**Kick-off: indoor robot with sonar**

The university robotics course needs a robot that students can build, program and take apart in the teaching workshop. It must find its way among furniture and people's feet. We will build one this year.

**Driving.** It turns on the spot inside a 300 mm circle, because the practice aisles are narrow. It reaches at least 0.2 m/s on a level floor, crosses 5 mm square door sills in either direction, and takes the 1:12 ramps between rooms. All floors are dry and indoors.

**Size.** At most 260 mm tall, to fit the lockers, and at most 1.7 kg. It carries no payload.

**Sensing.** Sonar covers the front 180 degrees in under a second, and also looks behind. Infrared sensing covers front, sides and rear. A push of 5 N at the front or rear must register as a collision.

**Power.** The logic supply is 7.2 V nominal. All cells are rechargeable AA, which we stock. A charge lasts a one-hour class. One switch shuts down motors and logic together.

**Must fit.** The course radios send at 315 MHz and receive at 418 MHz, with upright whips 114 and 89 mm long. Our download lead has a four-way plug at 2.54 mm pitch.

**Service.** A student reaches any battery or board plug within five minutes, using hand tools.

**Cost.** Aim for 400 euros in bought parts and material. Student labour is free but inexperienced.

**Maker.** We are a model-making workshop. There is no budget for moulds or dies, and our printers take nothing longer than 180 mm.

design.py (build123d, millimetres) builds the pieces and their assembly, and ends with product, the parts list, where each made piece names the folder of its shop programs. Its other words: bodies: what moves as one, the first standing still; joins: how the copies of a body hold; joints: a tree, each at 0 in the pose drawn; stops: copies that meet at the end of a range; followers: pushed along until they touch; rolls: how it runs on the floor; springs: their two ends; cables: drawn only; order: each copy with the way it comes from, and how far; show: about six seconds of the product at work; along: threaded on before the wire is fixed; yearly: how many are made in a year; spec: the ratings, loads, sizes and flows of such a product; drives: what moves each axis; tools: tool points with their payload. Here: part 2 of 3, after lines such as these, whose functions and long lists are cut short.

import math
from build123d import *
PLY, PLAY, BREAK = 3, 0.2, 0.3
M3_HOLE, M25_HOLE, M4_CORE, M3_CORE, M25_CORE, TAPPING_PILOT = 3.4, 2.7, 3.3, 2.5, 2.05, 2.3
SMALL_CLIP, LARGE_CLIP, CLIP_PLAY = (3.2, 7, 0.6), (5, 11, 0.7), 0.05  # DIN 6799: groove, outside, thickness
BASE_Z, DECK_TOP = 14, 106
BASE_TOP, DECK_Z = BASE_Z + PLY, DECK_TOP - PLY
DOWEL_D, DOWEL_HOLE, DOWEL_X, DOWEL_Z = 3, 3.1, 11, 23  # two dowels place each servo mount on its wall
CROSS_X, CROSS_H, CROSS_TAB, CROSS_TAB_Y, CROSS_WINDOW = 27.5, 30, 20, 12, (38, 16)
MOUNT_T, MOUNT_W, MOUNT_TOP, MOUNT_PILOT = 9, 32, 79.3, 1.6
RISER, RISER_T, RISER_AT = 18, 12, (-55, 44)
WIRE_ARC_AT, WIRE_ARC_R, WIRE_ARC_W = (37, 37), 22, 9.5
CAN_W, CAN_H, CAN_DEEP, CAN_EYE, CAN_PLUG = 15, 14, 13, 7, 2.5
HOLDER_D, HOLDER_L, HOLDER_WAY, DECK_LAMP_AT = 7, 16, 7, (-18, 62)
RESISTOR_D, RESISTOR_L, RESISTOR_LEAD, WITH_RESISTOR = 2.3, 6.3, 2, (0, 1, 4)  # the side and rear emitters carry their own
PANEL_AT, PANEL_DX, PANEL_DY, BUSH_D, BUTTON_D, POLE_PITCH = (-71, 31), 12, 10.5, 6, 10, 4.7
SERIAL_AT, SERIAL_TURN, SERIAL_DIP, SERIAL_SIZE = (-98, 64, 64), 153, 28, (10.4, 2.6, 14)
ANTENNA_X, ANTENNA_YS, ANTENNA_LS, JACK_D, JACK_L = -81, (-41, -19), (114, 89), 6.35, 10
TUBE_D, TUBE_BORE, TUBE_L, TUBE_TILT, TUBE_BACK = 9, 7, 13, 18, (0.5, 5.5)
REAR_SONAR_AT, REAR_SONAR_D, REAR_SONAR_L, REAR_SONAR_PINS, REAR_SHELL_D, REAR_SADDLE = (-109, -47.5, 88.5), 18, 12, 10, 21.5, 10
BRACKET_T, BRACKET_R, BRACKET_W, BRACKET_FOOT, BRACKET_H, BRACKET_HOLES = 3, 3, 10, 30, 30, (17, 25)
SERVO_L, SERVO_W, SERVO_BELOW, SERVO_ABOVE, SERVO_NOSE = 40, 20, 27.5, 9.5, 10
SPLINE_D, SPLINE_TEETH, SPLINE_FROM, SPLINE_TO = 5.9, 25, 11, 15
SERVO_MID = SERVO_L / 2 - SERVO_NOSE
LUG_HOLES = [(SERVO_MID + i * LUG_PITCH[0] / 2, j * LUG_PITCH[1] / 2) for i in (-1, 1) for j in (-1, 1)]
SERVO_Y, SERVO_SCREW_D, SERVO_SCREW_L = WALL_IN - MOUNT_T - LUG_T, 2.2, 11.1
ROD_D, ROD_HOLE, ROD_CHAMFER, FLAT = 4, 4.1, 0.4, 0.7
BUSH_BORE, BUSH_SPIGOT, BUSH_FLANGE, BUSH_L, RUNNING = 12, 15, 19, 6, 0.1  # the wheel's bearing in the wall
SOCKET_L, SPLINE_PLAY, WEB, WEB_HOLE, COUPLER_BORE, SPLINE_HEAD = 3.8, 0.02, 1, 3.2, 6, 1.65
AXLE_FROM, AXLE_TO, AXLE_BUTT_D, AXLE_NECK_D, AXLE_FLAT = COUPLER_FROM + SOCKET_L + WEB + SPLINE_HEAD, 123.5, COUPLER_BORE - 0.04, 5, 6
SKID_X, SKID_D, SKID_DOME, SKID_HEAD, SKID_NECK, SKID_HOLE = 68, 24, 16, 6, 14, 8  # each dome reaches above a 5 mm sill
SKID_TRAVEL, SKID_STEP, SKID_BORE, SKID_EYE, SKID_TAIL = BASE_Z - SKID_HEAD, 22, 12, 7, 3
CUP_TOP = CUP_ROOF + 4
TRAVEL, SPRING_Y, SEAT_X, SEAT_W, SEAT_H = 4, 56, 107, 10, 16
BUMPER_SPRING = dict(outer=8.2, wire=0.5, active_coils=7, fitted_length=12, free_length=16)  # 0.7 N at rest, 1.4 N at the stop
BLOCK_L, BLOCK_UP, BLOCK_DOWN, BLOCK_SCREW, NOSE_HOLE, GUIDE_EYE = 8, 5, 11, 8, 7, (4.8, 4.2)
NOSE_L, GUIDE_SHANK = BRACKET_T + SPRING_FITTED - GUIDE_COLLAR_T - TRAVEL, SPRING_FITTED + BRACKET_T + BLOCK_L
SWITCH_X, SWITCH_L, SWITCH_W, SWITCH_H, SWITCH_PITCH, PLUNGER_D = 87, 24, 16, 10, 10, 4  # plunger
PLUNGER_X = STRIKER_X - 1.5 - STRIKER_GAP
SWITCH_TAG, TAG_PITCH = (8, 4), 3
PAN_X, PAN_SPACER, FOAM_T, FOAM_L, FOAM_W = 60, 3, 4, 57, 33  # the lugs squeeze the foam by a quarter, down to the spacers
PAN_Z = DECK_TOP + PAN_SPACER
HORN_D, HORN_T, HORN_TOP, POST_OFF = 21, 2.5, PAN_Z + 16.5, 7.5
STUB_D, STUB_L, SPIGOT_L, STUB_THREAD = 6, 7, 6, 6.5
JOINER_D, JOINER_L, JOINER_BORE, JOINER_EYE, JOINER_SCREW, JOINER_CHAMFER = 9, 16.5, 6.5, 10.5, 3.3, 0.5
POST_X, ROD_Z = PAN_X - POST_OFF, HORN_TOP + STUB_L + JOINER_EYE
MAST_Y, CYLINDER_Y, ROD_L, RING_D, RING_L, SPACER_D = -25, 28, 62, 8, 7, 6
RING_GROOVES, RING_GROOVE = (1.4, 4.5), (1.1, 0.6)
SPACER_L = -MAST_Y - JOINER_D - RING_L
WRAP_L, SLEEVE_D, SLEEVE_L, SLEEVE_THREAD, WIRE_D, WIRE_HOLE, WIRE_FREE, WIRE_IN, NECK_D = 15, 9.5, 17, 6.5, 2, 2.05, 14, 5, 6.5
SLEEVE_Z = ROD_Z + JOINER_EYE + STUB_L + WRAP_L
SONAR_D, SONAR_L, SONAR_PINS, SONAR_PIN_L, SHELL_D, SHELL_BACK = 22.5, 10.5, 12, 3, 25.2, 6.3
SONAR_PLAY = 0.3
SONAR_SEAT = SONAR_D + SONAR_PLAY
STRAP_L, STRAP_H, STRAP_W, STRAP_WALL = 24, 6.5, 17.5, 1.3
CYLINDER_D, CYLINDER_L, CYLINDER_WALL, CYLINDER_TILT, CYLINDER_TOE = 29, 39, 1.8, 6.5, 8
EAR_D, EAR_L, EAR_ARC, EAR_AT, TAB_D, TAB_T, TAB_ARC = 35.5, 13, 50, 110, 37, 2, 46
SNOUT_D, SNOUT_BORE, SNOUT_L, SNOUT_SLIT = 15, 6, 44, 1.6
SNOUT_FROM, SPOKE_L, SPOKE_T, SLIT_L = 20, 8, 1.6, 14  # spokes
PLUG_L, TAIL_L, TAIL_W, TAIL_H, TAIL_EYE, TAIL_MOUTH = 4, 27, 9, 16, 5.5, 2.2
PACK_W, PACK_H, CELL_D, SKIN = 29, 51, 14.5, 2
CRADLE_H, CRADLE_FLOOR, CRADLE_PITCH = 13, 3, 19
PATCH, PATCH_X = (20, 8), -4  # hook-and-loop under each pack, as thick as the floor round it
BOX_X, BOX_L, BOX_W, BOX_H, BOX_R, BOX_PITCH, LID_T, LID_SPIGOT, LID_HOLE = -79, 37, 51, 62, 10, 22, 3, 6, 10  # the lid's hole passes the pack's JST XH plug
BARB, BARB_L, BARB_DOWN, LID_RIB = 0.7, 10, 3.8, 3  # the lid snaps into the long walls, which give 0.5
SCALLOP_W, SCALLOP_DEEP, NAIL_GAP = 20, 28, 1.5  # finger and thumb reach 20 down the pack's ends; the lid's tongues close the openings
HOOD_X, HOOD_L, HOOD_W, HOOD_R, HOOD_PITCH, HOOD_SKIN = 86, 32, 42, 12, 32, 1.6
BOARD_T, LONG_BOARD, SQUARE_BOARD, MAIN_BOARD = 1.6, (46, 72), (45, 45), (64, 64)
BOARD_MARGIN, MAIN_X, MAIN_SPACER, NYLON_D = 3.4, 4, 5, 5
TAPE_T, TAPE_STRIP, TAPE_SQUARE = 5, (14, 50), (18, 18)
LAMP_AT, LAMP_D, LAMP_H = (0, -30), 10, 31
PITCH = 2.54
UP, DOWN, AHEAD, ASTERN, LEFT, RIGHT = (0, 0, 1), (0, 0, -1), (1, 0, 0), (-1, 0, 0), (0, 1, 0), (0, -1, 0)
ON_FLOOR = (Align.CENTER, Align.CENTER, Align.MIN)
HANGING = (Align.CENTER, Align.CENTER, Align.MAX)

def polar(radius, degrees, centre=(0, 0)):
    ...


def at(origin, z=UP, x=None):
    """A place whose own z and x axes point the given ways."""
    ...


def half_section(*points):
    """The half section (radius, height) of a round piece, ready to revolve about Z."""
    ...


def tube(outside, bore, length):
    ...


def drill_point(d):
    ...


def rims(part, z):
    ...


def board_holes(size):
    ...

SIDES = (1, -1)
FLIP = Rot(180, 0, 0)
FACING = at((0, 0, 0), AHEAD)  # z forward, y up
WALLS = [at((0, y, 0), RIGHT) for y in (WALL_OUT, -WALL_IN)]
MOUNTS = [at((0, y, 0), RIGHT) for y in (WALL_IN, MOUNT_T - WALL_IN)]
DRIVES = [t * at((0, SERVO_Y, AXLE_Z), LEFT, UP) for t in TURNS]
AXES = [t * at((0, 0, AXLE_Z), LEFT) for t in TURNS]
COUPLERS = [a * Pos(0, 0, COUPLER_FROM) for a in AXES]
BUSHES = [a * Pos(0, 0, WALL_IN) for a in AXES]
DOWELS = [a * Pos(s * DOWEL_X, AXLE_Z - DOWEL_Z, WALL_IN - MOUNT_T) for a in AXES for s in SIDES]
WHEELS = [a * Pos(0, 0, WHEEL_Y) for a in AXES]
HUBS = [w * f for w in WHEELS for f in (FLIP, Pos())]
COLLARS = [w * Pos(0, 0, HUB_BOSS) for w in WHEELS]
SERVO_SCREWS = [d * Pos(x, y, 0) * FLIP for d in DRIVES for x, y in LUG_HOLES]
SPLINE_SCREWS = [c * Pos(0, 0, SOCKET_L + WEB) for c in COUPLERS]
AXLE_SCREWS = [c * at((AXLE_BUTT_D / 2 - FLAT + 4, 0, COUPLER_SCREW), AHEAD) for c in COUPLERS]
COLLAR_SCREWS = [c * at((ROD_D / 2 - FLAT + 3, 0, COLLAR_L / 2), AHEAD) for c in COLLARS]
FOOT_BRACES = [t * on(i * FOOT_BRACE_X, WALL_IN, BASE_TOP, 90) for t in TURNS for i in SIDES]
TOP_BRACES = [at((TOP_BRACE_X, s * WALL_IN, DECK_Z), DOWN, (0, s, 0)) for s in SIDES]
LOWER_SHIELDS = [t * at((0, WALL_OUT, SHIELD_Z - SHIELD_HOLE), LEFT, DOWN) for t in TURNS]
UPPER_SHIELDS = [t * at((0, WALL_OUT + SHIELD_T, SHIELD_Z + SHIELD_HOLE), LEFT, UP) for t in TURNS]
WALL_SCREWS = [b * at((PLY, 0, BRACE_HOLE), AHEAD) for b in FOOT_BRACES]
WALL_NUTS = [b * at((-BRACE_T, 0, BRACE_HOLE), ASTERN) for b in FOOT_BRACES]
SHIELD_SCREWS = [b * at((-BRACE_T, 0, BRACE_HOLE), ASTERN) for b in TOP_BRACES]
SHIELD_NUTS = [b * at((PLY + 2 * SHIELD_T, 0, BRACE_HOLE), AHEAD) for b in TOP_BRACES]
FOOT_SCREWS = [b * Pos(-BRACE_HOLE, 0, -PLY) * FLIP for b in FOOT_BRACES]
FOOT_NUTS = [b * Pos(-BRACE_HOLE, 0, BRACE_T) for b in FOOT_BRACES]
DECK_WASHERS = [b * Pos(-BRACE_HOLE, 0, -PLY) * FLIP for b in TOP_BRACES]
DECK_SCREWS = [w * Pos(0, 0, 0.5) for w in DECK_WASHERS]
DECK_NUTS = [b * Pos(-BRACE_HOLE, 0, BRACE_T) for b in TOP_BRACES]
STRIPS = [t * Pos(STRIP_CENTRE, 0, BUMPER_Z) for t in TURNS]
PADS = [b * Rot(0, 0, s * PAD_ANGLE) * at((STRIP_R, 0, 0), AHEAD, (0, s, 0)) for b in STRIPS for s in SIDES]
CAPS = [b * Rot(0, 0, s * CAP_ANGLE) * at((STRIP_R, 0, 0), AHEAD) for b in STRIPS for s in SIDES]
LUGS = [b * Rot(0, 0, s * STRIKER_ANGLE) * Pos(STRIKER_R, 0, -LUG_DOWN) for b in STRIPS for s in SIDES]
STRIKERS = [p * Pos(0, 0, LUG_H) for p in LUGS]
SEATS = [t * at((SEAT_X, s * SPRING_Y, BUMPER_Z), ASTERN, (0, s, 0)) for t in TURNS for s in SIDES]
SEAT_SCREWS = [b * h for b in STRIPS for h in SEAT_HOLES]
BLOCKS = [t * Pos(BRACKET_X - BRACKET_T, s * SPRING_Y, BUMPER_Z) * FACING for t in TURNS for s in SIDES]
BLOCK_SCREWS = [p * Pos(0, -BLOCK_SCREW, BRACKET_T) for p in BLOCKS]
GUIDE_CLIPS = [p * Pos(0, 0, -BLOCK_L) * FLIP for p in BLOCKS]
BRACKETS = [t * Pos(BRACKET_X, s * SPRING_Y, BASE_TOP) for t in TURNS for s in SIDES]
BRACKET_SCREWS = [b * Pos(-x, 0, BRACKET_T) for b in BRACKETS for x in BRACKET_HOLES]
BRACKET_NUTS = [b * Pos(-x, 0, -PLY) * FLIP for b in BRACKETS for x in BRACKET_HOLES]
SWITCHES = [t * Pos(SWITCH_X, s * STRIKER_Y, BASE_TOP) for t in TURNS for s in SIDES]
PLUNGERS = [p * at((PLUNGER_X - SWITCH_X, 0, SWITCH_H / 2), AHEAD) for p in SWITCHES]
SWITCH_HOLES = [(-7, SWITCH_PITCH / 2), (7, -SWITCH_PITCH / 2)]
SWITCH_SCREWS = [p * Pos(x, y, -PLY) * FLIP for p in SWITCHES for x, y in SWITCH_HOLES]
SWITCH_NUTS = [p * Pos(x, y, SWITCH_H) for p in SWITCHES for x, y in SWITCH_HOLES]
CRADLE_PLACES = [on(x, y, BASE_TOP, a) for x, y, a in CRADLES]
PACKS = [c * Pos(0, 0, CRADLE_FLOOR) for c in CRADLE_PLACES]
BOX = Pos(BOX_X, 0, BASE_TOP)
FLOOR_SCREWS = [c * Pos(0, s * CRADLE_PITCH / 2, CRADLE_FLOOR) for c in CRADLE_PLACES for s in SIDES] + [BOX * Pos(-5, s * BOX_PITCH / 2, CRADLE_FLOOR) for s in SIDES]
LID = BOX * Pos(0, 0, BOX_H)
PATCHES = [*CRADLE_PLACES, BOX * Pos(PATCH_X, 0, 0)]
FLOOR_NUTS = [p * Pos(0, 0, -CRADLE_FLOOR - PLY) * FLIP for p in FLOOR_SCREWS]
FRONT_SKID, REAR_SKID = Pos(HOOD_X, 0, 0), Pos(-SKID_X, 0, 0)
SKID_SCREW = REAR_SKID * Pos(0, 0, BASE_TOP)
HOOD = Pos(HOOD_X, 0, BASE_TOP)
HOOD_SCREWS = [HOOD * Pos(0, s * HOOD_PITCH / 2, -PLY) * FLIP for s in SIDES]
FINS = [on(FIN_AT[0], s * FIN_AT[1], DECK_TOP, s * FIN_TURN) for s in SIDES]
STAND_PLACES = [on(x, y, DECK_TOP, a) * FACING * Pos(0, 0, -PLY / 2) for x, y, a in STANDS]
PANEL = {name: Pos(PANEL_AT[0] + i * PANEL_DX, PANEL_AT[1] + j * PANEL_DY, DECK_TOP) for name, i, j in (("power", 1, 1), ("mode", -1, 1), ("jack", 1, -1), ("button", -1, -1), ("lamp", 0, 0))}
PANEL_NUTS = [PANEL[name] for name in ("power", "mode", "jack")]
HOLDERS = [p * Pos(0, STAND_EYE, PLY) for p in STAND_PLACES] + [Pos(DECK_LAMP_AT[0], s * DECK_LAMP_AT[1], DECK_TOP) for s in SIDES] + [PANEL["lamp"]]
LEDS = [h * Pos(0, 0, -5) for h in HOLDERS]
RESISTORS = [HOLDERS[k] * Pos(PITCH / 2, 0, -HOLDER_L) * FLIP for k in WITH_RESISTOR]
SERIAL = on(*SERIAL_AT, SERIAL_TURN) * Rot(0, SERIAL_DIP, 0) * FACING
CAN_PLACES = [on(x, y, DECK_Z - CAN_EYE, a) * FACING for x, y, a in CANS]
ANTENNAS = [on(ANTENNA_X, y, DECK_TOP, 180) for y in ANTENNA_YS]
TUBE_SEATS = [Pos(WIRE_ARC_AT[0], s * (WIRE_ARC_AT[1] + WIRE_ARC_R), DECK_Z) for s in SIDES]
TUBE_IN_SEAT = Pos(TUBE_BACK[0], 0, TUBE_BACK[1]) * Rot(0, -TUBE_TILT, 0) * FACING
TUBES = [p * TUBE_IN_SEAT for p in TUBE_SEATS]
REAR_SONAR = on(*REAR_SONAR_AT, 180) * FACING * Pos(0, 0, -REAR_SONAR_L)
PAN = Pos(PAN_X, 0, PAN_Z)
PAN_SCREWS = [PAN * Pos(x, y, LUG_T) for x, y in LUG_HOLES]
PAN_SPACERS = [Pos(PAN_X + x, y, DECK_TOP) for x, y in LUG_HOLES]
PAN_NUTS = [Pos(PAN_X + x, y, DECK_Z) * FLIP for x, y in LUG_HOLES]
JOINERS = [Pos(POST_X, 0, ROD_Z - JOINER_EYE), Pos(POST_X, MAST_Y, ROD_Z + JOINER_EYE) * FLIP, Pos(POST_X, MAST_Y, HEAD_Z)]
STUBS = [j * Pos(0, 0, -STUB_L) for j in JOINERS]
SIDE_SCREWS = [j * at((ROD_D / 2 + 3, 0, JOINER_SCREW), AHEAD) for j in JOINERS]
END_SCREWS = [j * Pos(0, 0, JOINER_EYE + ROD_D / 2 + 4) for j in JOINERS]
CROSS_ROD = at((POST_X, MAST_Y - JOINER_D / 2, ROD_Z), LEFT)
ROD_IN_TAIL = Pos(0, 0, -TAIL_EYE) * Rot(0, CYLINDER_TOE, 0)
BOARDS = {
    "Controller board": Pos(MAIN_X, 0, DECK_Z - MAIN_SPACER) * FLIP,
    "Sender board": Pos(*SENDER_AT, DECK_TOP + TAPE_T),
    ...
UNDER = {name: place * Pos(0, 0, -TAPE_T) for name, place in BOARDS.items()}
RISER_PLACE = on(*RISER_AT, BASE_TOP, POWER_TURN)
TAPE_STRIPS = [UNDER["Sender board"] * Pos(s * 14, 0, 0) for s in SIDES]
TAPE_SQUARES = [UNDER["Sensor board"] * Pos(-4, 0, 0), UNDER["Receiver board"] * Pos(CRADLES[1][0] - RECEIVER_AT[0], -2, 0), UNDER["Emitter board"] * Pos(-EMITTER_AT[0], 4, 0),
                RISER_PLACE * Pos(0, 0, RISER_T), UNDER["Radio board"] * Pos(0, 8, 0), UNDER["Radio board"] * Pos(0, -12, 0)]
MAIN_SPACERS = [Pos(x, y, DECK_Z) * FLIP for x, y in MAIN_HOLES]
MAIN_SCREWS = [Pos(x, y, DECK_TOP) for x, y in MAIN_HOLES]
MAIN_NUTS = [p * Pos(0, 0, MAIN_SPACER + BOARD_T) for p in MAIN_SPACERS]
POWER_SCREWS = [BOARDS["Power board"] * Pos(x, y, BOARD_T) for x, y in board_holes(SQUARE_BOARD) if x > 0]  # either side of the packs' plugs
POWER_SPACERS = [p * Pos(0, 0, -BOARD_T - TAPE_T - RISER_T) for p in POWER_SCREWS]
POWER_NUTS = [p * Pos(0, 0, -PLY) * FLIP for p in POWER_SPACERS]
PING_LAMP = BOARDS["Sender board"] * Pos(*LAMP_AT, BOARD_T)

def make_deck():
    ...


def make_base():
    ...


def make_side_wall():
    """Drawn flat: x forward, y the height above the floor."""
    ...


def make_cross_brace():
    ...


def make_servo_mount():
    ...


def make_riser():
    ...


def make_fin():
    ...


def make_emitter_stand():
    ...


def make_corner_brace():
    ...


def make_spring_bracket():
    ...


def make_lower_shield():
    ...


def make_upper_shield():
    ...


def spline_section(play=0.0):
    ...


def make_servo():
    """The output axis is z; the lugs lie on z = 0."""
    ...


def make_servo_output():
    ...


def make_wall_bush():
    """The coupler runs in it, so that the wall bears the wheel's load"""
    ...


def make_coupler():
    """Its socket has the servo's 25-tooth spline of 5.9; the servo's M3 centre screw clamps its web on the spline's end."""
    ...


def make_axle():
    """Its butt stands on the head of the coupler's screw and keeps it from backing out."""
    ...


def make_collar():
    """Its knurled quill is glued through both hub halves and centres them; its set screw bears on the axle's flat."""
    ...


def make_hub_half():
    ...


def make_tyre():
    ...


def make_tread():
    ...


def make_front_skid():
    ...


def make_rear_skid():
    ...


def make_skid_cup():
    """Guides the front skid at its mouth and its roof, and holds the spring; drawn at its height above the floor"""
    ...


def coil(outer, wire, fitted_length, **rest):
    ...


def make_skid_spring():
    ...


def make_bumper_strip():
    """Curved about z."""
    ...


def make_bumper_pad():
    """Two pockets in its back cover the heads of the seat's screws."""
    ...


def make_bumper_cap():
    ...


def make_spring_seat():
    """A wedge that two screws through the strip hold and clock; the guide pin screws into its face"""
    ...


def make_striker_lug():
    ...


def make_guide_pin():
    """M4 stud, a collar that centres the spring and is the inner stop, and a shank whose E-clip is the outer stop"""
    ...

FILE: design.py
def make_guide_block():
    """Its nose passes through the bracket into the spring, so that the pin is guided over 17 and slides under a push at the strip's edge.
    The eye is long across, so that one end of the bumper can go in alone"""
    with BuildPart() as p:
        with BuildSketch():
            with Locations((0, BLOCK_UP)):
                Rectangle(BRACKET_W, BLOCK_UP + BLOCK_DOWN, align=(Align.CENTER, Align.MAX))
        extrude(amount=-BLOCK_L)
        Cylinder((NOSE_HOLE - RUNNING) / 2, NOSE_L, align=ON_FLOOR)
        chamfer(rims(p, NOSE_L), BREAK)
        with BuildSketch():
            SlotOverall(*GUIDE_EYE)
        extrude(amount=NOSE_L + BLOCK_L, both=True, mode=Mode.SUBTRACT)
        with Locations((0, -BLOCK_SCREW)):
            Hole(TAPPING_PILOT / 2)
    return p.part


def make_spring():
    return coil(**BUMPER_SPRING)


def make_bump_switch():
    with BuildPart() as p:
        with BuildSketch():
            RectangleRounded(SWITCH_L, SWITCH_W, 2)
            with Locations(*SWITCH_HOLES):
                Circle(M25_HOLE / 2, mode=Mode.SUBTRACT)
        extrude(amount=SWITCH_H)
        with Locations(at((SWITCH_L / 2, 0, SWITCH_H / 2), AHEAD)):
            Cylinder(3.5, 5, align=ON_FLOOR)
        with Locations(at((SWITCH_L / 2 + 5, 0, SWITCH_H / 2), AHEAD)):
            Hole(PLUNGER_D / 2 + 0.05, 12 + TRAVEL)
        with Locations(*[(SWITCH_TAG[0], SWITCH_TAG[1] + s * TAG_PITCH / 2, SWITCH_H) for s in SIDES]):  # solder tags
            Box(2, 0.6, 3, align=ON_FLOOR)
    return p.part


def make_plunger():
    with BuildPart() as p:
        Cylinder(PLUNGER_D / 2, PLUNGER_X - (SWITCH_X + SWITCH_L / 2 + 5) + 12, align=HANGING)
        chamfer(rims(p, 0), 0.3)
    return p.part


# ---------------------------------------------------------------- turret
def make_foam_pad():
    with BuildPart() as p:
        with BuildSketch():
            with Locations((SERVO_MID, 0)):
                with BuildLine(mode=Mode.PRIVATE) as rim:
                    for s in SIDES:
                        ThreePointArc((-FOAM_L / 2, s * 9.5), (0, s * FOAM_W / 2), (FOAM_L / 2, s * 9.5))
                        Line((s * FOAM_L / 2, -9.5), (s * FOAM_L / 2, 9.5))
                add(Face(rim.wire()))
                Rectangle(SERVO_L + 2 * PLAY, SERVO_W + 2 * PLAY, mode=Mode.SUBTRACT)
            with Locations(*LUG_HOLES):
                Circle(NYLON_D / 2, mode=Mode.SUBTRACT)
        extrude(amount=FOAM_T)
    return p.part


def make_horn():
    """Its top is z = 0; its socket is the servo's 25-tooth spline."""
    floor = PAN_Z + SPLINE_TO - HORN_TOP
    teeth = Pos(0, 0, floor) * spline_section(0.01)
    with BuildPart() as p:
        Cylinder(HORN_D / 2, HORN_T, align=HANGING)
        chamfer(rims(p, 0), 0.4)
        Cylinder(4.3, 5.1, align=HANGING)
        extrude(teeth, amount=-4, mode=Mode.SUBTRACT)
        with Locations((0, 0), (-POST_OFF, 0)):
            Hole(1.6)
        with PolarLocations(POST_OFF, 3, -90, 270):
            Hole(0.8)
    return p.part


def stub(d, hole, depth):
    section = half_section((hole / 2, 0), (d / 2 - BREAK, 0), (d / 2, BREAK), (d / 2, STUB_L), (ROD_D / 2, STUB_L), (ROD_D / 2, STUB_L + SPIGOT_L - BREAK), (ROD_D / 2 - BREAK, STUB_L + SPIGOT_L), (0, STUB_L + SPIGOT_L),
                           *([(0, depth + 1 + drill_point(M3_CORE)), (M3_CORE / 2, depth + 1), (M3_CORE / 2, depth)] if hole == 3 else [(0, depth + drill_point(hole))]), (hole / 2, depth))
    with BuildPart() as p:
        revolve(section, Axis.Z)
    return p.part


def make_stub():
    return stub(STUB_D, 3, STUB_THREAD)


def make_head_neck():
    return stub(NECK_D, WIRE_HOLE, WIRE_IN)


def make_joiner():
    r, c = JOINER_D / 2, JOINER_CHAMFER
    section = half_section((ROD_HOLE / 2, 0), (r - c, 0), (r, c), (r, JOINER_L - c), (r - c, JOINER_L), (0, JOINER_L), (0, JOINER_BORE + drill_point(ROD_HOLE)), (ROD_HOLE / 2, JOINER_BORE))
    with BuildPart() as p:
        revolve(section, Axis.Z)
        with Locations(at((0, 0, JOINER_EYE), LEFT)):
            Hole(ROD_HOLE / 2)
        with Locations((0, 0, JOINER_L)):
            Hole(1.5, JOINER_L - JOINER_EYE)
        with Locations(at((r, 0, JOINER_SCREW), AHEAD)):
            Hole(1.25, r)
    return p.part


def make_cross_rod():
    with BuildPart() as p:
        Cylinder(ROD_D / 2, ROD_L, align=ON_FLOOR)
        chamfer(p.edges().filter_by(GeomType.CIRCLE), ROD_CHAMFER)
    return p.part


def make_rod_spacer():
    return tube(SPACER_D, ROD_HOLE, SPACER_L)


def make_rod_ring():
    with BuildPart() as p:
        with BuildSketch(Plane.XZ):
            with Locations((ROD_HOLE / 2, 0)):
                Rectangle((RING_D - ROD_HOLE) / 2, RING_L, align=Align.MIN)
            with Locations(*[(RING_D / 2, z) for z in RING_GROOVES]):
                Rectangle(2 * RING_GROOVE[1], RING_GROOVE[0], align=(Align.CENTER, Align.MIN), mode=Mode.SUBTRACT)
        revolve(axis=Axis.Z)
    return p.part


def make_mast_wrap():
    return tube(5.5, 3, WRAP_L)


def make_mast_sleeve():
    """Knurled outside."""
    r, c, top = SLEEVE_D / 2, JOINER_CHAMFER, SLEEVE_L - WIRE_IN
    section = half_section((1.5, 0), (r - c, 0), (r, c), (r, SLEEVE_L - c), (r - c, SLEEVE_L), (WIRE_HOLE / 2, SLEEVE_L), (WIRE_HOLE / 2, top), (0, top - drill_point(WIRE_HOLE)),
                           (0, SLEEVE_THREAD + 1 + drill_point(M3_CORE)), (M3_CORE / 2, SLEEVE_THREAD + 1), (M3_CORE / 2, SLEEVE_THREAD), (1.5, SLEEVE_THREAD))
    with BuildPart() as p:
        revolve(section, Axis.Z)
    return p.part


def make_mast_wire():
    with BuildPart() as p:
        Cylinder(WIRE_D / 2, WIRE_FREE + 2 * WIRE_IN, align=ON_FLOOR)
    return p.part


def make_head_shell():
    """A cup for the transducer and a hollow strap for its leads; z points forward from the mast, y up."""
    back = JOINER_D / 2 + 0.2
    with BuildPart() as p:
        with Locations((0, 0, back)):
            Cylinder(SHELL_D / 2, SHELL_BACK + SONAR_L - 0.5 - back, align=ON_FLOOR)
        chamfer(rims(p, back), 1)
        for inset, mode in ((0, Mode.ADD), (STRAP_WALL, Mode.SUBTRACT)):
            with BuildSketch(Plane.XZ.offset(inset - STRAP_H / 2)):
                w, tip = STRAP_W / 2 - inset, 3.2 - inset
                Polygon((w, back), (-w, back), (-w, -3), (-tip, inset - STRAP_L), (tip, inset - STRAP_L), (w, -3), align=None)
            extrude(amount=STRAP_H, mode=mode)
        with Locations((0, 0, SHELL_BACK)):
            Cylinder(SONAR_SEAT / 2, SONAR_L, align=ON_FLOOR, mode=Mode.SUBTRACT)
        with Locations(at((0, 0, 0), LEFT)):
            Hole(JOINER_D / 2 + 0.1, STRAP_H)
        with Locations((0, 0, SHELL_BACK)):  # the joiner's set screw stands in this hole and clocks the shell
            Hole(M25_HOLE / 2, 2)
        with Locations(*[(s * SONAR_PINS / 2, 0, SHELL_BACK) for s in SIDES]):
            Hole(1.2, 2)
    return p.part


def sectors(d, arc, first):
    with BuildSketch() as fan:
        for k in range(3):
            a = first + 120 * k
            with BuildLine():
                ThreePointArc(polar(d / 2, a - arc / 2), polar(d / 2, a), polar(d / 2, a + arc / 2))
                Polyline(polar(d / 2, a + arc / 2), polar(SNOUT_D / 2 + 2, a + arc / 2), polar(SNOUT_D / 2 + 2, a - arc / 2), polar(d / 2, a - arc / 2))
            make_face()
    return fan.sketch


def make_cylinder():
    """Shades the receiver from the sides. The snout stands on three spokes, and sound comes in all round it, over more than the transducer's face."""
    r, seat, floor = CYLINDER_D / 2, PLUG_L + SONAR_L, CYLINDER_L - EAR_L + 2
    bore, lip = r - CYLINDER_WALL, SONAR_D / 2 - 0.8
    tabs, ears = sectors(TAB_D, TAB_ARC, EAR_AT - 60), Pos(0, 0, CYLINDER_L - EAR_L) * sectors(EAR_D, EAR_ARC, EAR_AT)
    pockets = Pos(0, 0, floor) * sectors(EAR_D - 2 * CYLINDER_WALL, EAR_ARC - 15, EAR_AT)
    passage = half_section((0, 0), (SONAR_SEAT / 2, 0), (SONAR_SEAT / 2, seat), (lip, seat), (lip, seat + 1), (bore, SNOUT_FROM - 1), (bore, CYLINDER_L), (0, CYLINDER_L))
    with BuildPart() as p:
        Cylinder(r, CYLINDER_L, align=ON_FLOOR)
        extrude(tabs, amount=TAB_T, dir=UP)
        extrude(ears, amount=EAR_L, dir=UP)
        with BuildSketch(*[Plane.YZ.rotated((0, 0, EAR_AT + 40 + 120 * k)).offset(r - 1) for k in range(3)]):  # grip ribs
            with Locations((0, 14)):
                RectangleRounded(4.5, 9, 1.2)
        extrude(amount=2.3)
        revolve(passage, Axis.Z, mode=Mode.SUBTRACT)
        extrude(pockets, amount=EAR_L, dir=UP, mode=Mode.SUBTRACT)
        with Locations((0, 0, SNOUT_FROM)):
            Cylinder(SNOUT_D / 2, SNOUT_L - SNOUT_FROM, align=ON_FLOOR)
            with PolarLocations((bore + SNOUT_D / 2) / 2, 3, EAR_AT - 60):
                Box(r - SNOUT_D / 2, SPOKE_T, SPOKE_L, align=ON_FLOOR)
        chamfer(rims(p, SNOUT_L), 0.6)
        Hole(SNOUT_BORE / 2)
        with Locations((0, 0, SNOUT_L)):
            Box(SNOUT_D + 1, SNOUT_SLIT, SLIT_L, align=HANGING, mode=Mode.SUBTRACT)
    return p.part


TAIL_LEADS = [(Vector(0, s * SONAR_PINS / 2, PLUG_L - SONAR_PIN_L), Vector(0, s * TAIL_MOUTH, -TAIL_L)) for s in SIDES]


def make_cylinder_tail():
    """Closes the cylinder, takes the cross rod and guides the leads."""
    with BuildPart() as p:
        Cylinder(SONAR_D / 2 + 0.05, PLUG_L, align=ON_FLOOR)
        with BuildSketch():
            RectangleRounded(TAIL_W, TAIL_H, 2.5)
        with BuildSketch(Plane.XY.offset(-TAIL_L)):
            RectangleRounded(TAIL_W - 3, TAIL_H - 4, 2.5)
        loft()
        with Locations(ROD_IN_TAIL * FACING):
            Hole(ROD_HOLE / 2, TAIL_W)
        for pin, mouth in TAIL_LEADS:
            with Locations(Plane((pin + mouth) / 2, z_dir=pin - mouth).location):
                Hole(1.3, TAIL_L)
    return p.part


def make_transducer(d, length, pins):
    with BuildPart() as p:
        Cylinder(d / 2, length, align=ON_FLOOR)
        chamfer(rims(p, length), 0.4)
        with Locations((0, 0, length)):
            Hole(d / 2 - 2, 1.2)
        with GridLocations(pins, 0, 2, 1):
            Cylinder(0.5, SONAR_PIN_L, align=HANGING)
    return p.part


def make_transducer_mesh(d, length):
    with BuildPart() as p:
        with Locations((0, 0, length - 1.2)):
            Cylinder(d / 2 - 2, 0.6, align=ON_FLOOR)
    return p.part


def make_rear_shell():
    """Hangs under the deck by its saddle."""
    with BuildPart() as p:
        with BuildSketch():
            Circle(REAR_SHELL_D / 2)
            Rectangle(REAR_SADDLE, DECK_Z - REAR_SONAR_AT[2], align=(Align.CENTER, Align.MIN))
            Circle((REAR_SONAR_D + SONAR_PLAY) / 2, mode=Mode.SUBTRACT)
        extrude(amount=REAR_SONAR_L)
    return p.part


# ---------------------------------------------------------------- deck fittings
def make_tube_seat():
    with BuildPart() as p:
        Cylinder(WIRE_ARC_W / 2 + 3, 1.6, align=HANGING)
        Cylinder(WIRE_ARC_W / 2 - 0.1, PLY + 1, align=ON_FLOOR)
        with Locations(TUBE_IN_SEAT):
            Cylinder(TUBE_D / 2 + 0.05, TUBE_L, align=ON_FLOOR, mode=Mode.SUBTRACT)
        with Locations((1, 0, PLY - 1)):
            Box(WIRE_ARC_W, WIRE_ARC_W, PLY, align=(Align.MIN, Align.CENTER, Align.MIN), mode=Mode.SUBTRACT)
        with Locations((-WIRE_ARC_W / 2, 0, 0)):
            Box(8.5, 3.4, 12, mode=Mode.SUBTRACT)
    return p.part


def make_sensor_tube():
    return tube(TUBE_D, TUBE_BORE, TUBE_L)


def make_photocell():
    with BuildPart() as p:
        with Locations((0, 0, 5)):
            Cylinder(TUBE_BORE / 2 - 0.05, 2.4, align=ON_FLOOR)
            with GridLocations(1.6, 0, 2, 1):
                Cylinder(0.25, 2, align=HANGING)
    return p.part


def make_led_holder():
    """A bezel, a sleeve for a 5 mm lamp, and a two-way socket behind it."""
    section = half_section((0, -8), (HOLDER_D / 2 - 0.05, -8), (HOLDER_D / 2 - 0.05, 0), (4.4, 0), (4.4, 0.6), (3.6, 1.4), (2.9, 1.4), (2.9, -5), (0, -5))
    with BuildPart() as p:
        revolve(section, Axis.Z)
        with Locations((0, 0, -8)):
            Box(5.1, 2.6, HOLDER_L - 8, align=HANGING)
        with Locations((0, 0, -5)):
            Box(3, 0.5, 4, align=HANGING, mode=Mode.SUBTRACT)
        with Locations(*[(s * PITCH / 2, 0, -HOLDER_L) for s in SIDES]):  # its two ways, up to the lamp's legs
            Cylinder(0.35, HOLDER_WAY, align=ON_FLOOR, mode=Mode.SUBTRACT)
    return p.part


def make_led():
    with BuildPart() as p:
        Cylinder(2.9, 1, align=ON_FLOOR)
        Cylinder(2.5, 8.6, align=ON_FLOOR)
        fillet(rims(p, 8.6), 2.45)
        Box(3, 0.5, 4, align=HANGING)
    return p.part


def make_resistor():
    """Quarter watt, with its leads cropped; the long one is soldered into a way of the holder."""
    r = RESISTOR_D / 2
    with BuildPart() as p:
        with Locations((0, 0, RESISTOR_LEAD)):
            Cylinder(r, RESISTOR_L, align=ON_FLOOR)
        fillet(p.edges().filter_by(GeomType.CIRCLE), 0.6)
        with BuildSketch(Plane.XZ):  # the waist between its caps
            with Locations((r, RESISTOR_LEAD + RESISTOR_L / 2)):
                SlotOverall(RESISTOR_L / 2, 0.4, rotation=90)
        revolve(axis=Axis.Z, mode=Mode.SUBTRACT)
        with Locations((0, 0, -HOLDER_WAY)):
            Cylinder(0.3, HOLDER_WAY + RESISTOR_L + 2 * RESISTOR_LEAD, align=ON_FLOOR)
    return p.part


def make_serial_socket():
    """A four-way housing with a keying rib; the download cable plugs in along z."""
    width, thick, length = SERIAL_SIZE
    with BuildPart() as p:
        Box(width, thick, length, align=ON_FLOOR)
        with Locations((width / 2 - 1, thick / 2, length)):
            Box(1, 1.6, length / 3, align=HANGING)
        with GridLocations(PITCH, 0, 4, 1):
            with Locations((0, 0, length)):
                Box(1, 1, length / 2, align=HANGING, mode=Mode.SUBTRACT)
            with Locations((0, thick / 2, length / 2)):  # windows for the contacts' barbs
                Box(1.5, 1, 3, mode=Mode.SUBTRACT)
    return p.part


def make_can():
    """Its lens looks along z; y is up."""
    with BuildPart() as p:
        with Locations((0, CAN_EYE - CAN_H / 2, 0)):
            Box(CAN_W, CAN_H, CAN_DEEP, align=HANGING)
        fillet(p.edges().filter_by(Axis.Y), 0.8)
        Box(6.5, 7.5, 1.5, align=HANGING, mode=Mode.SUBTRACT)
        with GridLocations(CAN_W - 4, CAN_H - 4, 2, 2):  # dimples in its face
            Hole(0.6, 0.4)
        with Locations((0, CAN_EYE - CAN_H, -9)):  # three-way plug
            Box(7.8, CAN_PLUG, 2.6, align=(Align.CENTER, Align.MAX, Align.CENTER))
    return p.part


def make_can_lens():
    with BuildPart() as p:
        with Locations((0, 0, -1.5)):
            Box(4.5, 5.5, 0.5, align=ON_FLOOR)
            Cylinder(1.8, 1.9, align=ON_FLOOR)
        fillet(rims(p, 0.4), 1.3)
    return p.part


def make_toggle(poles):
    with BuildPart() as p:
        with Locations((0, 0, -PLY)):
            Box(12.5, poles * POLE_PITCH + 2.1, 9, align=HANGING)
            Cylinder(BUSH_D / 2, PLY + 4, align=ON_FLOOR)
        with Locations((0, 0, -PLY - 9)):
            with GridLocations(POLE_PITCH, POLE_PITCH, 2, poles):
                Box(0.8, 2, 3, align=HANGING)
        with Locations(Pos(0, 0, 3) * Rot(0, 6, 0)):
            Cone(0.9, 1.3, 11, align=ON_FLOOR)
        fillet(p.edges().filter_by(GeomType.CIRCLE).sort_by(Axis.Z)[-1], 0.9)
    return p.part


def make_charge_jack():
    with BuildPart() as p:
        with Locations((0, 0, -PLY)):
            Box(9, 8, 10, align=HANGING)
            Cylinder(BUSH_D / 2, PLY + 2.5, align=ON_FLOOR)
        with Locations((0, 0, -PLY - 10)):
            with GridLocations(POLE_PITCH, 0, 2, 1):
                Box(0.5, 2, 3, align=HANGING)
        with Locations((0, 0, 2.5)):  # takes a 3.5 mm plug
            Hole(1.8, 14)
    return p.part


def make_button():
    section = half_section((0, -14), (BUTTON_D / 2, -14), (BUTTON_D / 2, 0), (7.5, 0), (7.5, 1), (6.4, 8), (5.1, 8), (5.1, 3), (0, 3))
    with BuildPart() as p:
        revolve(section, Axis.Z)
        with Locations((0, 0, -14)):
            with GridLocations(POLE_PITCH, 0, 2, 1):
                Box(0.5, 2, 3, align=HANGING)
    return p.part


def make_button_cap():
    with BuildPart() as p:
        with Locations((0, 0, 3)):
            Cylinder(5, 10, align=ON_FLOOR)
        fillet(rims(p, 13), 0.8)
    return p.part

def make_radio_module():
    """Hangs under the deck by its antenna jack (RP-SMA, 1/4-36)"""
    with BuildPart() as p:
        with Locations((-4, 0, -PLY)):
            Box(26, 15, 6, align=HANGING)
        with Locations((0, 0, -PLY)):
            Cylinder(JACK_D / 2, JACK_L, align=ON_FLOOR)
        with Locations((-17, 0, -PLY - 3)):
            Box(5, 7.8, 2.6, align=(Align.MAX, Align.CENTER, Align.CENTER))
    return p.part


def antenna(length):
    """Screws on an RP-SMA jack, 1/4-36."""
    section = half_section((JACK_D / 2, 0), (5.6, 0), (6.5, 1), (6.5, 20), (6.1, 30), (4.9, 48), (4.9, length - 14), (5.9, length - 12), (5.9, length - 1.5), (4.6, length), (0, length), (0, 9), (JACK_D / 2, 9))
    with BuildPart() as p:
        revolve(section, Axis.Z)
        with BuildSketch(Plane.XZ):  # flex rings
            with Locations((6.55, 22), (6.45, 24.5), (6.35, 27)):
                Circle(0.55)
        revolve(axis=Axis.Z, mode=Mode.SUBTRACT)
    return p.part


def make_long_antenna():
    return antenna(ANTENNA_LS[0])


def make_short_antenna():
    return antenna(ANTENNA_LS[1])


def make_ping_lamp():
    """A tubular glass lamp on a two-pin base."""
    r = LAMP_D / 2
    section = half_section((0, 8), (r + 0.6, 8), (r + 0.6, 11), (r, 11.5), (r, LAMP_H - 6), (r - 1, LAMP_H - 4), (1.4, LAMP_H - 2.7), (1, LAMP_H - 0.5), (0, LAMP_H))
    with BuildPart() as p:
        revolve(section, Axis.Z)
        with GridLocations(3.4, 0, 2, 1):
            Box(2.5, 2.5, 8, align=ON_FLOOR)
    return p.part


# ---------------------------------------------------------------- batteries and boards
def pack(length, width):
    with BuildPart() as p:
        with BuildSketch():
            RectangleRounded(length, width, CELL_D / 2)
        extrude(amount=PACK_H)
        fillet(p.edges().group_by(Axis.Z)[-1], 1.5)
    return p.part


def make_servo_pack():
    return pack(PACK_W, PACK_W)


def make_logic_pack():
    return pack(2 * CELL_D, 3 * CELL_D)


def make_cradle():
    inside = PACK_W + 3 * PLAY
    with BuildPart() as p:
        with BuildSketch():
            RectangleRounded(inside + 2 * SKIN, inside + 2 * SKIN, CELL_D / 2 + SKIN)
        extrude(amount=CRADLE_H)
        with BuildSketch(Plane.XY.offset(CRADLE_FLOOR)):
            RectangleRounded(inside, inside, CELL_D / 2)
        extrude(amount=CRADLE_H, mode=Mode.SUBTRACT)
        chamfer(p.faces().sort_by(Axis.Z)[-1].inner_wires()[0].edges(), 0.6)
        with Locations(*[(0, s * CRADLE_PITCH / 2, CRADLE_FLOOR) for s in SIDES]):
            Cone(M3_HOLE / 2, 3.4, 3.4 - M3_HOLE / 2, align=HANGING, mode=Mode.SUBTRACT)
            Hole(M3_HOLE / 2)
        Box(PATCH[0] + 3 * PLAY, PATCH[1] + 3 * PLAY, CRADLE_FLOOR, align=ON_FLOOR, mode=Mode.SUBTRACT)
    return p.part


def barbs(face, top):
    """Two ridges on the faces at x = +-face, with a lead-in of 25 degrees below and a flank of 45 above."""
    z = top - BARB_DOWN
    with BuildSketch(Plane.XZ) as section:
        for s in SIDES:
            Polygon(*[(s * (face - BREAK), z + BARB + BREAK), (s * (face + BARB), z), (s * (face - BREAK), z - (BARB + BREAK) / math.tan(math.radians(25)))][::-s], align=None)
    return section.sketch


def scallop(top, side=0.0, below=0.0):
    """The finger opening in the short walls, made narrower by side and shorter by below."""
    width, deep = SCALLOP_W - 2 * side, SCALLOP_DEEP - below
    with BuildSketch(Plane.XZ) as outline:
        with Locations((0, top)):
            Rectangle(width, deep, align=(Align.CENTER, Align.MAX))
        fillet(outline.vertices().group_by(Axis.Y)[0], width / 2 - 2)
    return outline.sketch


def make_battery_box():
    grooves, openings = barbs(BOX_L / 2 - SKIN, BOX_H), scallop(BOX_H)
    with BuildPart() as p:
        with BuildSketch():
            RectangleRounded(BOX_L, BOX_W, BOX_R)
        extrude(amount=BOX_H)
        with BuildSketch(Plane.XY.offset(CRADLE_FLOOR)):
            RectangleRounded(BOX_L - 2 * SKIN, BOX_W - 2 * SKIN, BOX_R - SKIN)
        extrude(amount=BOX_H, mode=Mode.SUBTRACT)
        with BuildSketch(Plane.XY.offset(CRADLE_FLOOR)):  # ribs that guide the pack
            RectangleRounded(BOX_L - SKIN, BOX_W - SKIN, BOX_R)
            Rectangle(2 * CELL_D + 3 * PLAY, 3 * CELL_D + 3 * PLAY, mode=Mode.SUBTRACT)
            with BuildSketch(mode=Mode.PRIVATE) as cross:
                Rectangle(BOX_L, 3)
                Rectangle(3, BOX_W)
            add(cross.sketch, mode=Mode.INTERSECT)
        extrude(amount=PACK_H - 10)
        with Locations(*[(q.position.X - BOX_X, q.position.Y, CRADLE_FLOOR) for q in FLOOR_SCREWS[4:]]):
            Cone(M3_HOLE / 2, 3.4, 3.4 - M3_HOLE / 2, align=HANGING, mode=Mode.SUBTRACT)
            Hole(M3_HOLE / 2, CRADLE_FLOOR)
        with Locations((-SKID_X - BOX_X, 0, 0)):  # clears the skid's screw
            Hole(3.3, CRADLE_FLOOR)
        with Locations((PATCH_X, 0, 0)):
            Box(PATCH[0] + 3 * PLAY, PATCH[1] + 3 * PLAY, CRADLE_FLOOR, align=ON_FLOOR, mode=Mode.SUBTRACT)
        extrude(grooves, amount=BARB_L / 2 + 1, both=True, mode=Mode.SUBTRACT)
        extrude(openings, amount=BOX_W, both=True, mode=Mode.SUBTRACT)
    return p.part


def make_battery_lid():
    ridges, tongues = barbs(BOX_L / 2 - SKIN - PLAY, 0), scallop(0, BREAK, NAIL_GAP)
    with BuildPart() as p:
        with BuildSketch():
            RectangleRounded(BOX_L, BOX_W, BOX_R)
            RectangleRounded(BOX_L - 2 * SKIN - 2 * PLAY, BOX_W - 2 * SKIN - 2 * PLAY, BOX_R - SKIN - PLAY, mode=Mode.SUBTRACT)
        extrude(amount=-SCALLOP_DEEP)
        extrude(tongues, amount=BOX_W, both=True, mode=Mode.INTERSECT)
        with BuildSketch():
            RectangleRounded(BOX_L, BOX_W, BOX_R)
        extrude(amount=LID_T)
        chamfer(p.edges().group_by(Axis.Z)[-1], 1.5)
        with BuildSketch():
            RectangleRounded(BOX_L - 2 * SKIN - 2 * PLAY, BOX_W - 2 * SKIN - 2 * PLAY, BOX_R - SKIN - PLAY)
            RectangleRounded(BOX_L - 4 * SKIN, BOX_W - 4 * SKIN, BOX_R - 2 * SKIN, mode=Mode.SUBTRACT)
        extrude(amount=-LID_SPIGOT)
        extrude(ridges, amount=BARB_L / 2, both=True)
        with Locations((PATCH_X, 0, 0)):  # a rib keeps the pack down
            Box(LID_RIB, BOX_W - 3.5 * SKIN, BOX_H - PACK_H - CRADLE_FLOOR - 3 * PLAY, align=HANGING)
        with Locations((6, 0)):
            Hole(LID_HOLE / 2)
    return p.part


def make_hood():
    """Covers the front skid's cup, and carries the sensor board on its slanted top."""
    top = Plane(HOOD.inverse() * UNDER["Sensor board"])
    with BuildPart() as p:
        with BuildSketch():
            RectangleRounded(HOOD_L, HOOD_W, HOOD_R)
        extrude(amount=BOX_H)
        split(bisect_by=top, keep=Keep.BOTTOM)
        chamfer(p.faces().sort_by(Axis.Z)[-1].edges(), 2)
        with BuildPart(mode=Mode.SUBTRACT):
            with BuildSketch():
                RectangleRounded(HOOD_L - 2 * HOOD_SKIN, HOOD_W - 2 * HOOD_SKIN, HOOD_R - HOOD_SKIN)
                with GridLocations(0, HOOD_PITCH + 6, 1, 2):  # screw ribs
                    SlotCenterToCenter(6, 7, rotation=90, mode=Mode.SUBTRACT)
            extrude(amount=BOX_H)
            split(bisect_by=top.offset(-2.5), keep=Keep.BOTTOM)
        with GridLocations(0, HOOD_PITCH, 1, 2):
            Hole(TAPPING_PILOT / 2, SKID_HOLE)
    return p.part


def board(size):
    with BuildPart() as p:
        with BuildSketch():
            Rectangle(*size)
            with Locations(*board_holes(size)):
                Circle(M25_HOLE / 2, mode=Mode.SUBTRACT)
        extrude(amount=BOARD_T)
    return p.part


def make_controller_board():
    return board(MAIN_BOARD)


def make_sender_board():
    return board(LONG_BOARD)


def make_sensor_board():
    return board(LONG_BOARD)


def make_receiver_board():
    return board(LONG_BOARD)


def make_emitter_board():
    return board(SQUARE_BOARD)


def make_power_board():
    return board(SQUARE_BOARD)


def make_radio_board():
    return board(SQUARE_BOARD)


def make_tape(size, thick):
    with BuildPart() as p:
        Box(*size, thick, align=ON_FLOOR)
    return p.part


def make_nylon_spacer(length):
    return tube(NYLON_D, M25_HOLE, length)


# ---------------------------------------------------------------- standard fasteners
def make_pan_screw(d, length, tapping=False):
    head, high = {2.5: (5, 2.1), 2.9: (5.5, 2.4), 3: (5.6, 2.4)}[d]
    tip = [(0.1 * d, -length), (d / 2, 0.8 * d - length)] if tapping else [(0.38 * d, -length), (d / 2, 0.12 * d - length)]
    with BuildPart() as p:
        with BuildSketch(Plane.XZ):
            with BuildLine():
                Polyline((0.29 * head, high), (0, high), (0, -length), *tip, (d / 2, 0), (head / 2, 0), (head / 2, 0.45 * high))
                RadiusArc((head / 2, 0.45 * high), (0.29 * head, high), -0.9 * high)
            make_face()
        revolve(axis=Axis.Z)
        with BuildSketch(Plane.XY.offset(high)):
            Rectangle(0.52 * head, 0.13 * head)
            Rectangle(0.13 * head, 0.52 * head)
        extrude(amount=-0.55 * high, mode=Mode.SUBTRACT)
    return p.part


def make_button_screw(d, length):
    head, high, key = {2.5: (4.7, 1.4, 1.5), 3: (5.7, SPLINE_HEAD, 2)}[d]
    with BuildPart() as p:
        with BuildSketch(Plane.XZ):
            with BuildLine():
                Polyline((0.25 * head, high), (0, high), (0, -length), (0.38 * d, -length), (d / 2, 0.12 * d - length), (d / 2, 0), (head / 2, 0), (head / 2, 0.15 * high))
                RadiusArc((head / 2, 0.15 * high), (0.25 * head, high), -0.6 * head)
            make_face()
        revolve(axis=Axis.Z)
        with BuildSketch(Plane.XY.offset(high)):
            RegularPolygon(key / 2, 6, major_radius=False)
        extrude(amount=-0.65 * high, mode=Mode.SUBTRACT)
    return p.part


def make_clip(groove, outside, thick):
    """Open toward +y."""
    with BuildPart() as p:
        with BuildSketch():
            Circle(outside / 2)
            Circle(groove / 2, mode=Mode.SUBTRACT)
            Rectangle(0.85 * groove, outside, align=(Align.CENTER, Align.MIN), mode=Mode.SUBTRACT)
        extrude(amount=thick)
    return p.part


def make_dowel():
    with BuildPart() as p:
        Cylinder(DOWEL_D / 2, MOUNT_T + PLY, align=ON_FLOOR)
        chamfer(p.edges().filter_by(GeomType.CIRCLE), BREAK)
    return p.part


def make_countersunk_screw(length):
    section = half_section((0, -length), (1.2, -length), (1.5, 0.3 - length), (1.5, -1.86), (3.36, 0), (0, 0))
    with BuildPart() as p:
        revolve(section, Axis.Z)
        with BuildSketch():
            RegularPolygon(1, 6, major_radius=False)
        extrude(amount=-1.3, mode=Mode.SUBTRACT)
    return p.part


def make_servo_screw():
    """No. 2 x 7/16 with a washer head and a 5/64 socket, for an L-key between the walls."""
    r = SERVO_SCREW_D / 2
    section = half_section((0, -SERVO_SCREW_L), (0.3, -SERVO_SCREW_L), (r, 1.6 - SERVO_SCREW_L), (r, 0), (2.5, 0), (2.5, 0.6), (1.8, 0.6), (1.8, 2.6), (0, 2.6))
    with BuildPart() as p:
        revolve(section, Axis.Z)
        with BuildSketch(Plane.XY.offset(2.6)):
            RegularPolygon(1, 6, major_radius=False)
        extrude(amount=-1.5, mode=Mode.SUBTRACT)
    return p.part


def make_set_screw(d, length):
    with BuildPart() as p:
        Cylinder(d / 2, length, align=HANGING)
        chamfer(rims(p, -length), 0.12 * d)
        with BuildSketch():
            RegularPolygon({2.5: 0.65, 3: 0.75}[d], 6, major_radius=False)
        extrude(amount=-1.2, mode=Mode.SUBTRACT)
    return p.part


def make_nut(d, flats, high):
    r = flats / 2
    crown = half_section((d / 2, 0), (r, 0), (1.2 * r, 0.12 * r), (1.2 * r, high - 0.12 * r), (r, high), (d / 2, high))
    with BuildPart() as p:
        with BuildSketch():
            RegularPolygon(r, 6, major_radius=False)
        extrude(amount=high)
        revolve(crown, Axis.Z, mode=Mode.INTERSECT)
    return p.part


def make_washer():
    return tube(7, 3.2, 0.5)


def make_mast_rod():
    with BuildPart() as p:
        Cylinder(1.5, 25, align=HANGING)
        chamfer(rims(p, -25), 0.35)
    return p.part


if __name__ == "__main__":
    wall, mount, brace, lower, upper = make_side_wall(), make_servo_mount(), make_corner_brace(), make_lower_shield(), make_upper_shield()
    servo, output, coupler, axle, collar = make_servo(), make_servo_output(), make_coupler(), make_axle(), make_collar()
    hub, tyre, tread = make_hub_half(), make_tyre(), make_tread()
    strip, pad, cap, seat, lug = make_bumper_strip(), make_bumper_pad(), make_bumper_cap(), make_spring_seat(), make_striker_lug()
    guide, spring, bracket, switch, plunger = make_guide_pin(), make_spring(), make_spring_bracket(), make_bump_switch(), make_plunger()
    fin, stand, holder, led, can, lens = make_fin(), make_emitter_stand(), make_led_holder(), make_led(), make_can(), make_can_lens()
    tube_seat, sensor_tube, photocell, resistor, radio = make_tube_seat(), make_sensor_tube(), make_photocell(), make_resistor(), make_radio_module()
    bush, dowel, block, clip, power_spacer = make_wall_bush(), make_dowel(), make_guide_block(), make_clip(*SMALL_CLIP), make_nylon_spacer(RISER_T + TAPE_T)
    joiner, post, transducer, mesh = make_joiner(), make_stub(), make_transducer(SONAR_D, SONAR_L, SONAR_PINS), make_transducer_mesh(SONAR_D, SONAR_L)
    cradle, servo_pack, board_spacer, pan_spacer = make_cradle(), make_servo_pack(), make_nylon_spacer(MAIN_SPACER), make_nylon_spacer(PAN_SPACER)
    tape_strip, tape_square, patch = make_tape(TAPE_STRIP, TAPE_T), make_tape(TAPE_SQUARE, TAPE_T), make_tape(PATCH, CRADLE_FLOOR)
    m3x6, m3x8, m3x10, m3x25, m25x12, m25x16, m25x25 = (make_pan_screw(*size) for size in ((3, 6), (3, 8), (3, 10), (3, 25), (2.5, 12), (2.5, 16), (2.5, 25)))
    button25x6, button3x6 = make_button_screw(2.5, 6), make_button_screw(3, 6)
    servo_screw, st29, sunk = make_servo_screw(), make_pan_screw(2.9, 9.5, True), make_countersunk_screw(10)
    set25x3, set3x3, set3x4 = (make_set_screw(*size) for size in ((2.5, 3), (3, 3), (3, 4)))
    nut3, nut25, panel_nut, washer = make_nut(3, 5.5, 2.4), make_nut(2.5, 5, 2), make_nut(BUSH_D, 8, 1.8), make_washer()
    assembly = Compound(children=[
        Pos(0, 0, BASE_Z) * make_base(),  # Base-1
        *[p * wall for p in WALLS],  # Side wall
        at((CROSS_X, 0, BASE_TOP), AHEAD) * make_cross_brace(),  # Cross brace-1
        *[p * mount for p in MOUNTS],  # Servo mount
        *[p * dowel for p in DOWELS],  # Mount dowel
        *[p * bush for p in BUSHES],  # Wall bush
        Pos(0, 0, DECK_Z) * make_deck(),  # Deck-1
        *[p * brace for p in FOOT_BRACES + TOP_BRACES],  # Corner brace
        *[p * lower for p in LOWER_SHIELDS],  # Lower shield
        *[p * upper for p in UPPER_SHIELDS],  # Upper shield
        *[p * m3x8 for p in WALL_SCREWS],  # Wall screw
        *[p * nut3 for p in WALL_NUTS],  # Wall nut
        *[p * m3x8 for p in FOOT_SCREWS],  # Foot screw
        *[p * nut3 for p in FOOT_NUTS],  # Foot nut
        *[p * m3x10 for p in SHIELD_SCREWS],  # Shield screw
        *[p * nut3 for p in SHIELD_NUTS],  # Shield nut
        *[p * washer for p in DECK_WASHERS],  # Deck washer
        *[p * m3x8 for p in DECK_SCREWS],  # Deck screw
        *[p * nut3 for p in DECK_NUTS],  # Deck nut
        FRONT_SKID * make_front_skid(),  # Front skid-1
        FRONT_SKID * make_skid_cup(),  # Skid cup-1
        FRONT_SKID * Pos(0, 0, SKID_STEP) * make_skid_spring(),  # Skid spring-1
        FRONT_SKID * Pos(0, 0, CUP_TOP) * make_clip(*LARGE_CLIP),  # Skid clip-1
        REAR_SKID * make_rear_skid(),  # Rear skid-1
        SKID_SCREW * st29,  # Skid screw-1
        *[p * servo for p in DRIVES],  # Drive servo
        *[p * output for p in DRIVES],  # Drive output
        *[p * servo_screw for p in SERVO_SCREWS],  # Servo screw
        *[p * coupler for p in COUPLERS],  # Coupler
        *[p * button3x6 for p in SPLINE_SCREWS],  # Spline screw
        *[p * set3x4 for p in AXLE_SCREWS],  # Axle screw
        *[p * Pos(0, 0, AXLE_FROM) * axle for p in AXES],  # Axle
        *[p * hub for p in HUBS],  # Hub half
        *[p * tyre for p in WHEELS],  # Tyre
        *[p * tread for p in WHEELS],  # Tread
        *[p * collar for p in COLLARS],  # Collar
        *[p * set3x3 for p in COLLAR_SCREWS],  # Collar screw
        *[p * strip for p in STRIPS],  # Bumper strip
        *[p * pad for p in PADS],  # Bumper pad
        *[p * cap for p in CAPS],  # Bumper cap
        *[p * seat for p in SEATS],  # Spring seat
        *[p * button25x6 for p in SEAT_SCREWS],  # Seat screw
        *[p * lug for p in LUGS],  # Striker lug
        *[p * m3x25 for p in STRIKERS],  # Striker
        *[p * guide for p in SEATS],  # Guide pin
        *[p * clip for p in GUIDE_CLIPS],  # Guide clip
        *[p * block for p in BLOCKS],  # Guide block
        *[p * st29 for p in BLOCK_SCREWS],  # Block screw
        *[p * spring for p in SEATS],  # Spring
        *[p * bracket for p in BRACKETS],  # Spring bracket
        *[p * m3x10 for p in BRACKET_SCREWS],  # Bracket screw
        *[p * nut3 for p in BRACKET_NUTS],  # Bracket nut
        *[p * switch for p in SWITCHES],  # Bump switch
        *[p * plunger for p in PLUNGERS],  # Plunger
        *[p * m25x16 for p in SWITCH_SCREWS],  # Switch screw
        *[p * nut25 for p in SWITCH_NUTS],  # Switch nut
        *[p * cradle for p in CRADLE_PLACES],  # Cradle
        *[p * servo_pack for p in PACKS],  # Servo battery
        BOX * make_battery_box(),  # Battery box-1
        BOX * Pos(0, 0, CRADLE_FLOOR) * make_logic_pack(),  # Logic battery-1
        LID * make_battery_lid(),  # Battery lid-1
        *[p * patch for p in PATCHES],  # Tape patch
        *[p * sunk for p in FLOOR_SCREWS],  # Floor screw
        *[p * nut3 for p in FLOOR_NUTS],  # Floor nut
        HOOD * make_hood(),  # Hood-1
        *[p * st29 for p in HOOD_SCREWS],  # Hood screw
        RISER_PLACE * make_riser(),  # Riser-1
        *[p * tape_strip for p in TAPE_STRIPS],  # Tape strip
        *[p * tape_square for p in TAPE_SQUARES],  # Tape square
        BOARDS["Controller board"] * make_controller_board(),  # Controller board-1
        BOARDS["Sender board"] * make_sender_board(),  # Sender board-1
        BOARDS["Sensor board"] * make_sensor_board(),  # Sensor board-1
        BOARDS["Receiver board"] * make_receiver_board(),  # Receiver board-1
        BOARDS["Emitter board"] * make_emitter_board(),  # Emitter board-1
        BOARDS["Power board"] * make_power_board(),  # Power board-1
        BOARDS["Radio board"] * make_radio_board(),  # Radio board-1
        *[p * board_spacer for p in MAIN_SPACERS],  # Board spacer
        *[p * m25x12 for p in MAIN_SCREWS],  # Board screw
        *[p * nut25 for p in MAIN_NUTS],  # Board nut
        *[p * power_spacer for p in POWER_SPACERS],  # Power spacer
        *[p * m25x25 for p in POWER_SCREWS],  # Power screw
        *[p * nut25 for p in POWER_NUTS],  # Power nut
        SERIAL * make_serial_socket(),  # Serial socket-1
        PING_LAMP * make_ping_lamp(),  # Ping lamp-1
        *[p * at((0, PLY / 2, 0), RIGHT) * fin for p in FINS],  # Fin
        *[p * stand for p in STAND_PLACES],  # Emitter stand
        *[p * holder for p in HOLDERS],  # LED holder
        *[p * led for p in LEDS[:5]],  # Emitter
        *[p * resistor for p in RESISTORS],  # Emitter resistor
        *[p * led for p in LEDS[5:7]],  # Deck lamp
        LEDS[7] * led,  # Power lamp-1
        *[p * can for p in CAN_PLACES],  # Receiver can
        *[p * lens for p in CAN_PLACES],  # Can lens
        *[p * tube_seat for p in TUBE_SEATS],  # Tube seat
        *[p * sensor_tube for p in TUBES],  # Sensor tube
        *[p * photocell for p in TUBES],  # Photocell
        PANEL["power"] * make_toggle(3),  # Power switch-1
        PANEL["mode"] * make_toggle(2),  # Mode switch-1
        PANEL["jack"] * make_charge_jack(),  # Charge jack-1
        *[p * panel_nut for p in PANEL_NUTS],  # Panel nut
        PANEL["button"] * make_button(),  # Reset button-1
        PANEL["button"] * make_button_cap(),  # Button cap-1
        PANEL["button"] * Pos(0, 0, -PLY) * FLIP * make_nut(BUTTON_D, 12, 2),  # Button nut-1
        ANTENNAS[0] * radio,  # Radio transmitter-1
        ANTENNAS[1] * radio,  # Radio receiver-1
        ANTENNAS[0] * make_long_antenna(),  # Long antenna-1
        ANTENNAS[1] * make_short_antenna(),  # Short antenna-1
        REAR_SONAR * make_rear_shell(),  # Rear shell-1
        REAR_SONAR * make_transducer(REAR_SONAR_D, REAR_SONAR_L, REAR_SONAR_PINS),  # Rear transducer-1
        REAR_SONAR * make_transducer_mesh(REAR_SONAR_D, REAR_SONAR_L),  # Rear transducer mesh-1
        Pos(PAN_X, 0, DECK_TOP) * make_foam_pad(),  # Foam pad-1
        *[p * pan_spacer for p in PAN_SPACERS],  # Pan spacer
        PAN * servo,  # Pan servo-1
        PAN * output,  # Pan output-1
        *[p * m25x12 for p in PAN_SCREWS],  # Pan screw
        *[p * nut25 for p in PAN_NUTS],  # Pan nut
        Pos(PAN_X, 0, HORN_TOP) * make_horn(),  # Horn-1
        Pos(PAN_X, 0, HORN_TOP) * m3x6,  # Horn screw-1
        Pos(POST_X, 0, HORN_TOP - HORN_T) * FLIP * m3x8,  # Post screw-1
        *[p * post for p in STUBS[:2]],  # Stub
        STUBS[2] * make_head_neck(),  # Head neck-1
        *[p * joiner for p in JOINERS],  # Joiner
        *[p * set25x3 for p in SIDE_SCREWS],  # Side screw
        *[p * set3x4 for p in END_SCREWS],  # End screw
        CROSS_ROD * make_cross_rod(),  # Cross rod-1
        CROSS_ROD * Pos(0, 0, JOINER_D) * make_rod_spacer(),  # Rod spacer-1
        CROSS_ROD * Pos(0, 0, JOINER_D + SPACER_L) * make_rod_ring(),  # Rod ring-1
        Pos(POST_X, MAST_Y, SLEEVE_Z + 5) * make_mast_rod(),  # Mast rod-1
        Pos(POST_X, MAST_Y, SLEEVE_Z - WRAP_L) * make_mast_wrap(),  # Mast wrap-1
        Pos(POST_X, MAST_Y, SLEEVE_Z) * make_mast_sleeve(),  # Mast sleeve-1
        Pos(POST_X, MAST_Y, SLEEVE_Z + SLEEVE_L - WIRE_IN) * make_mast_wire(),  # Mast wire-1
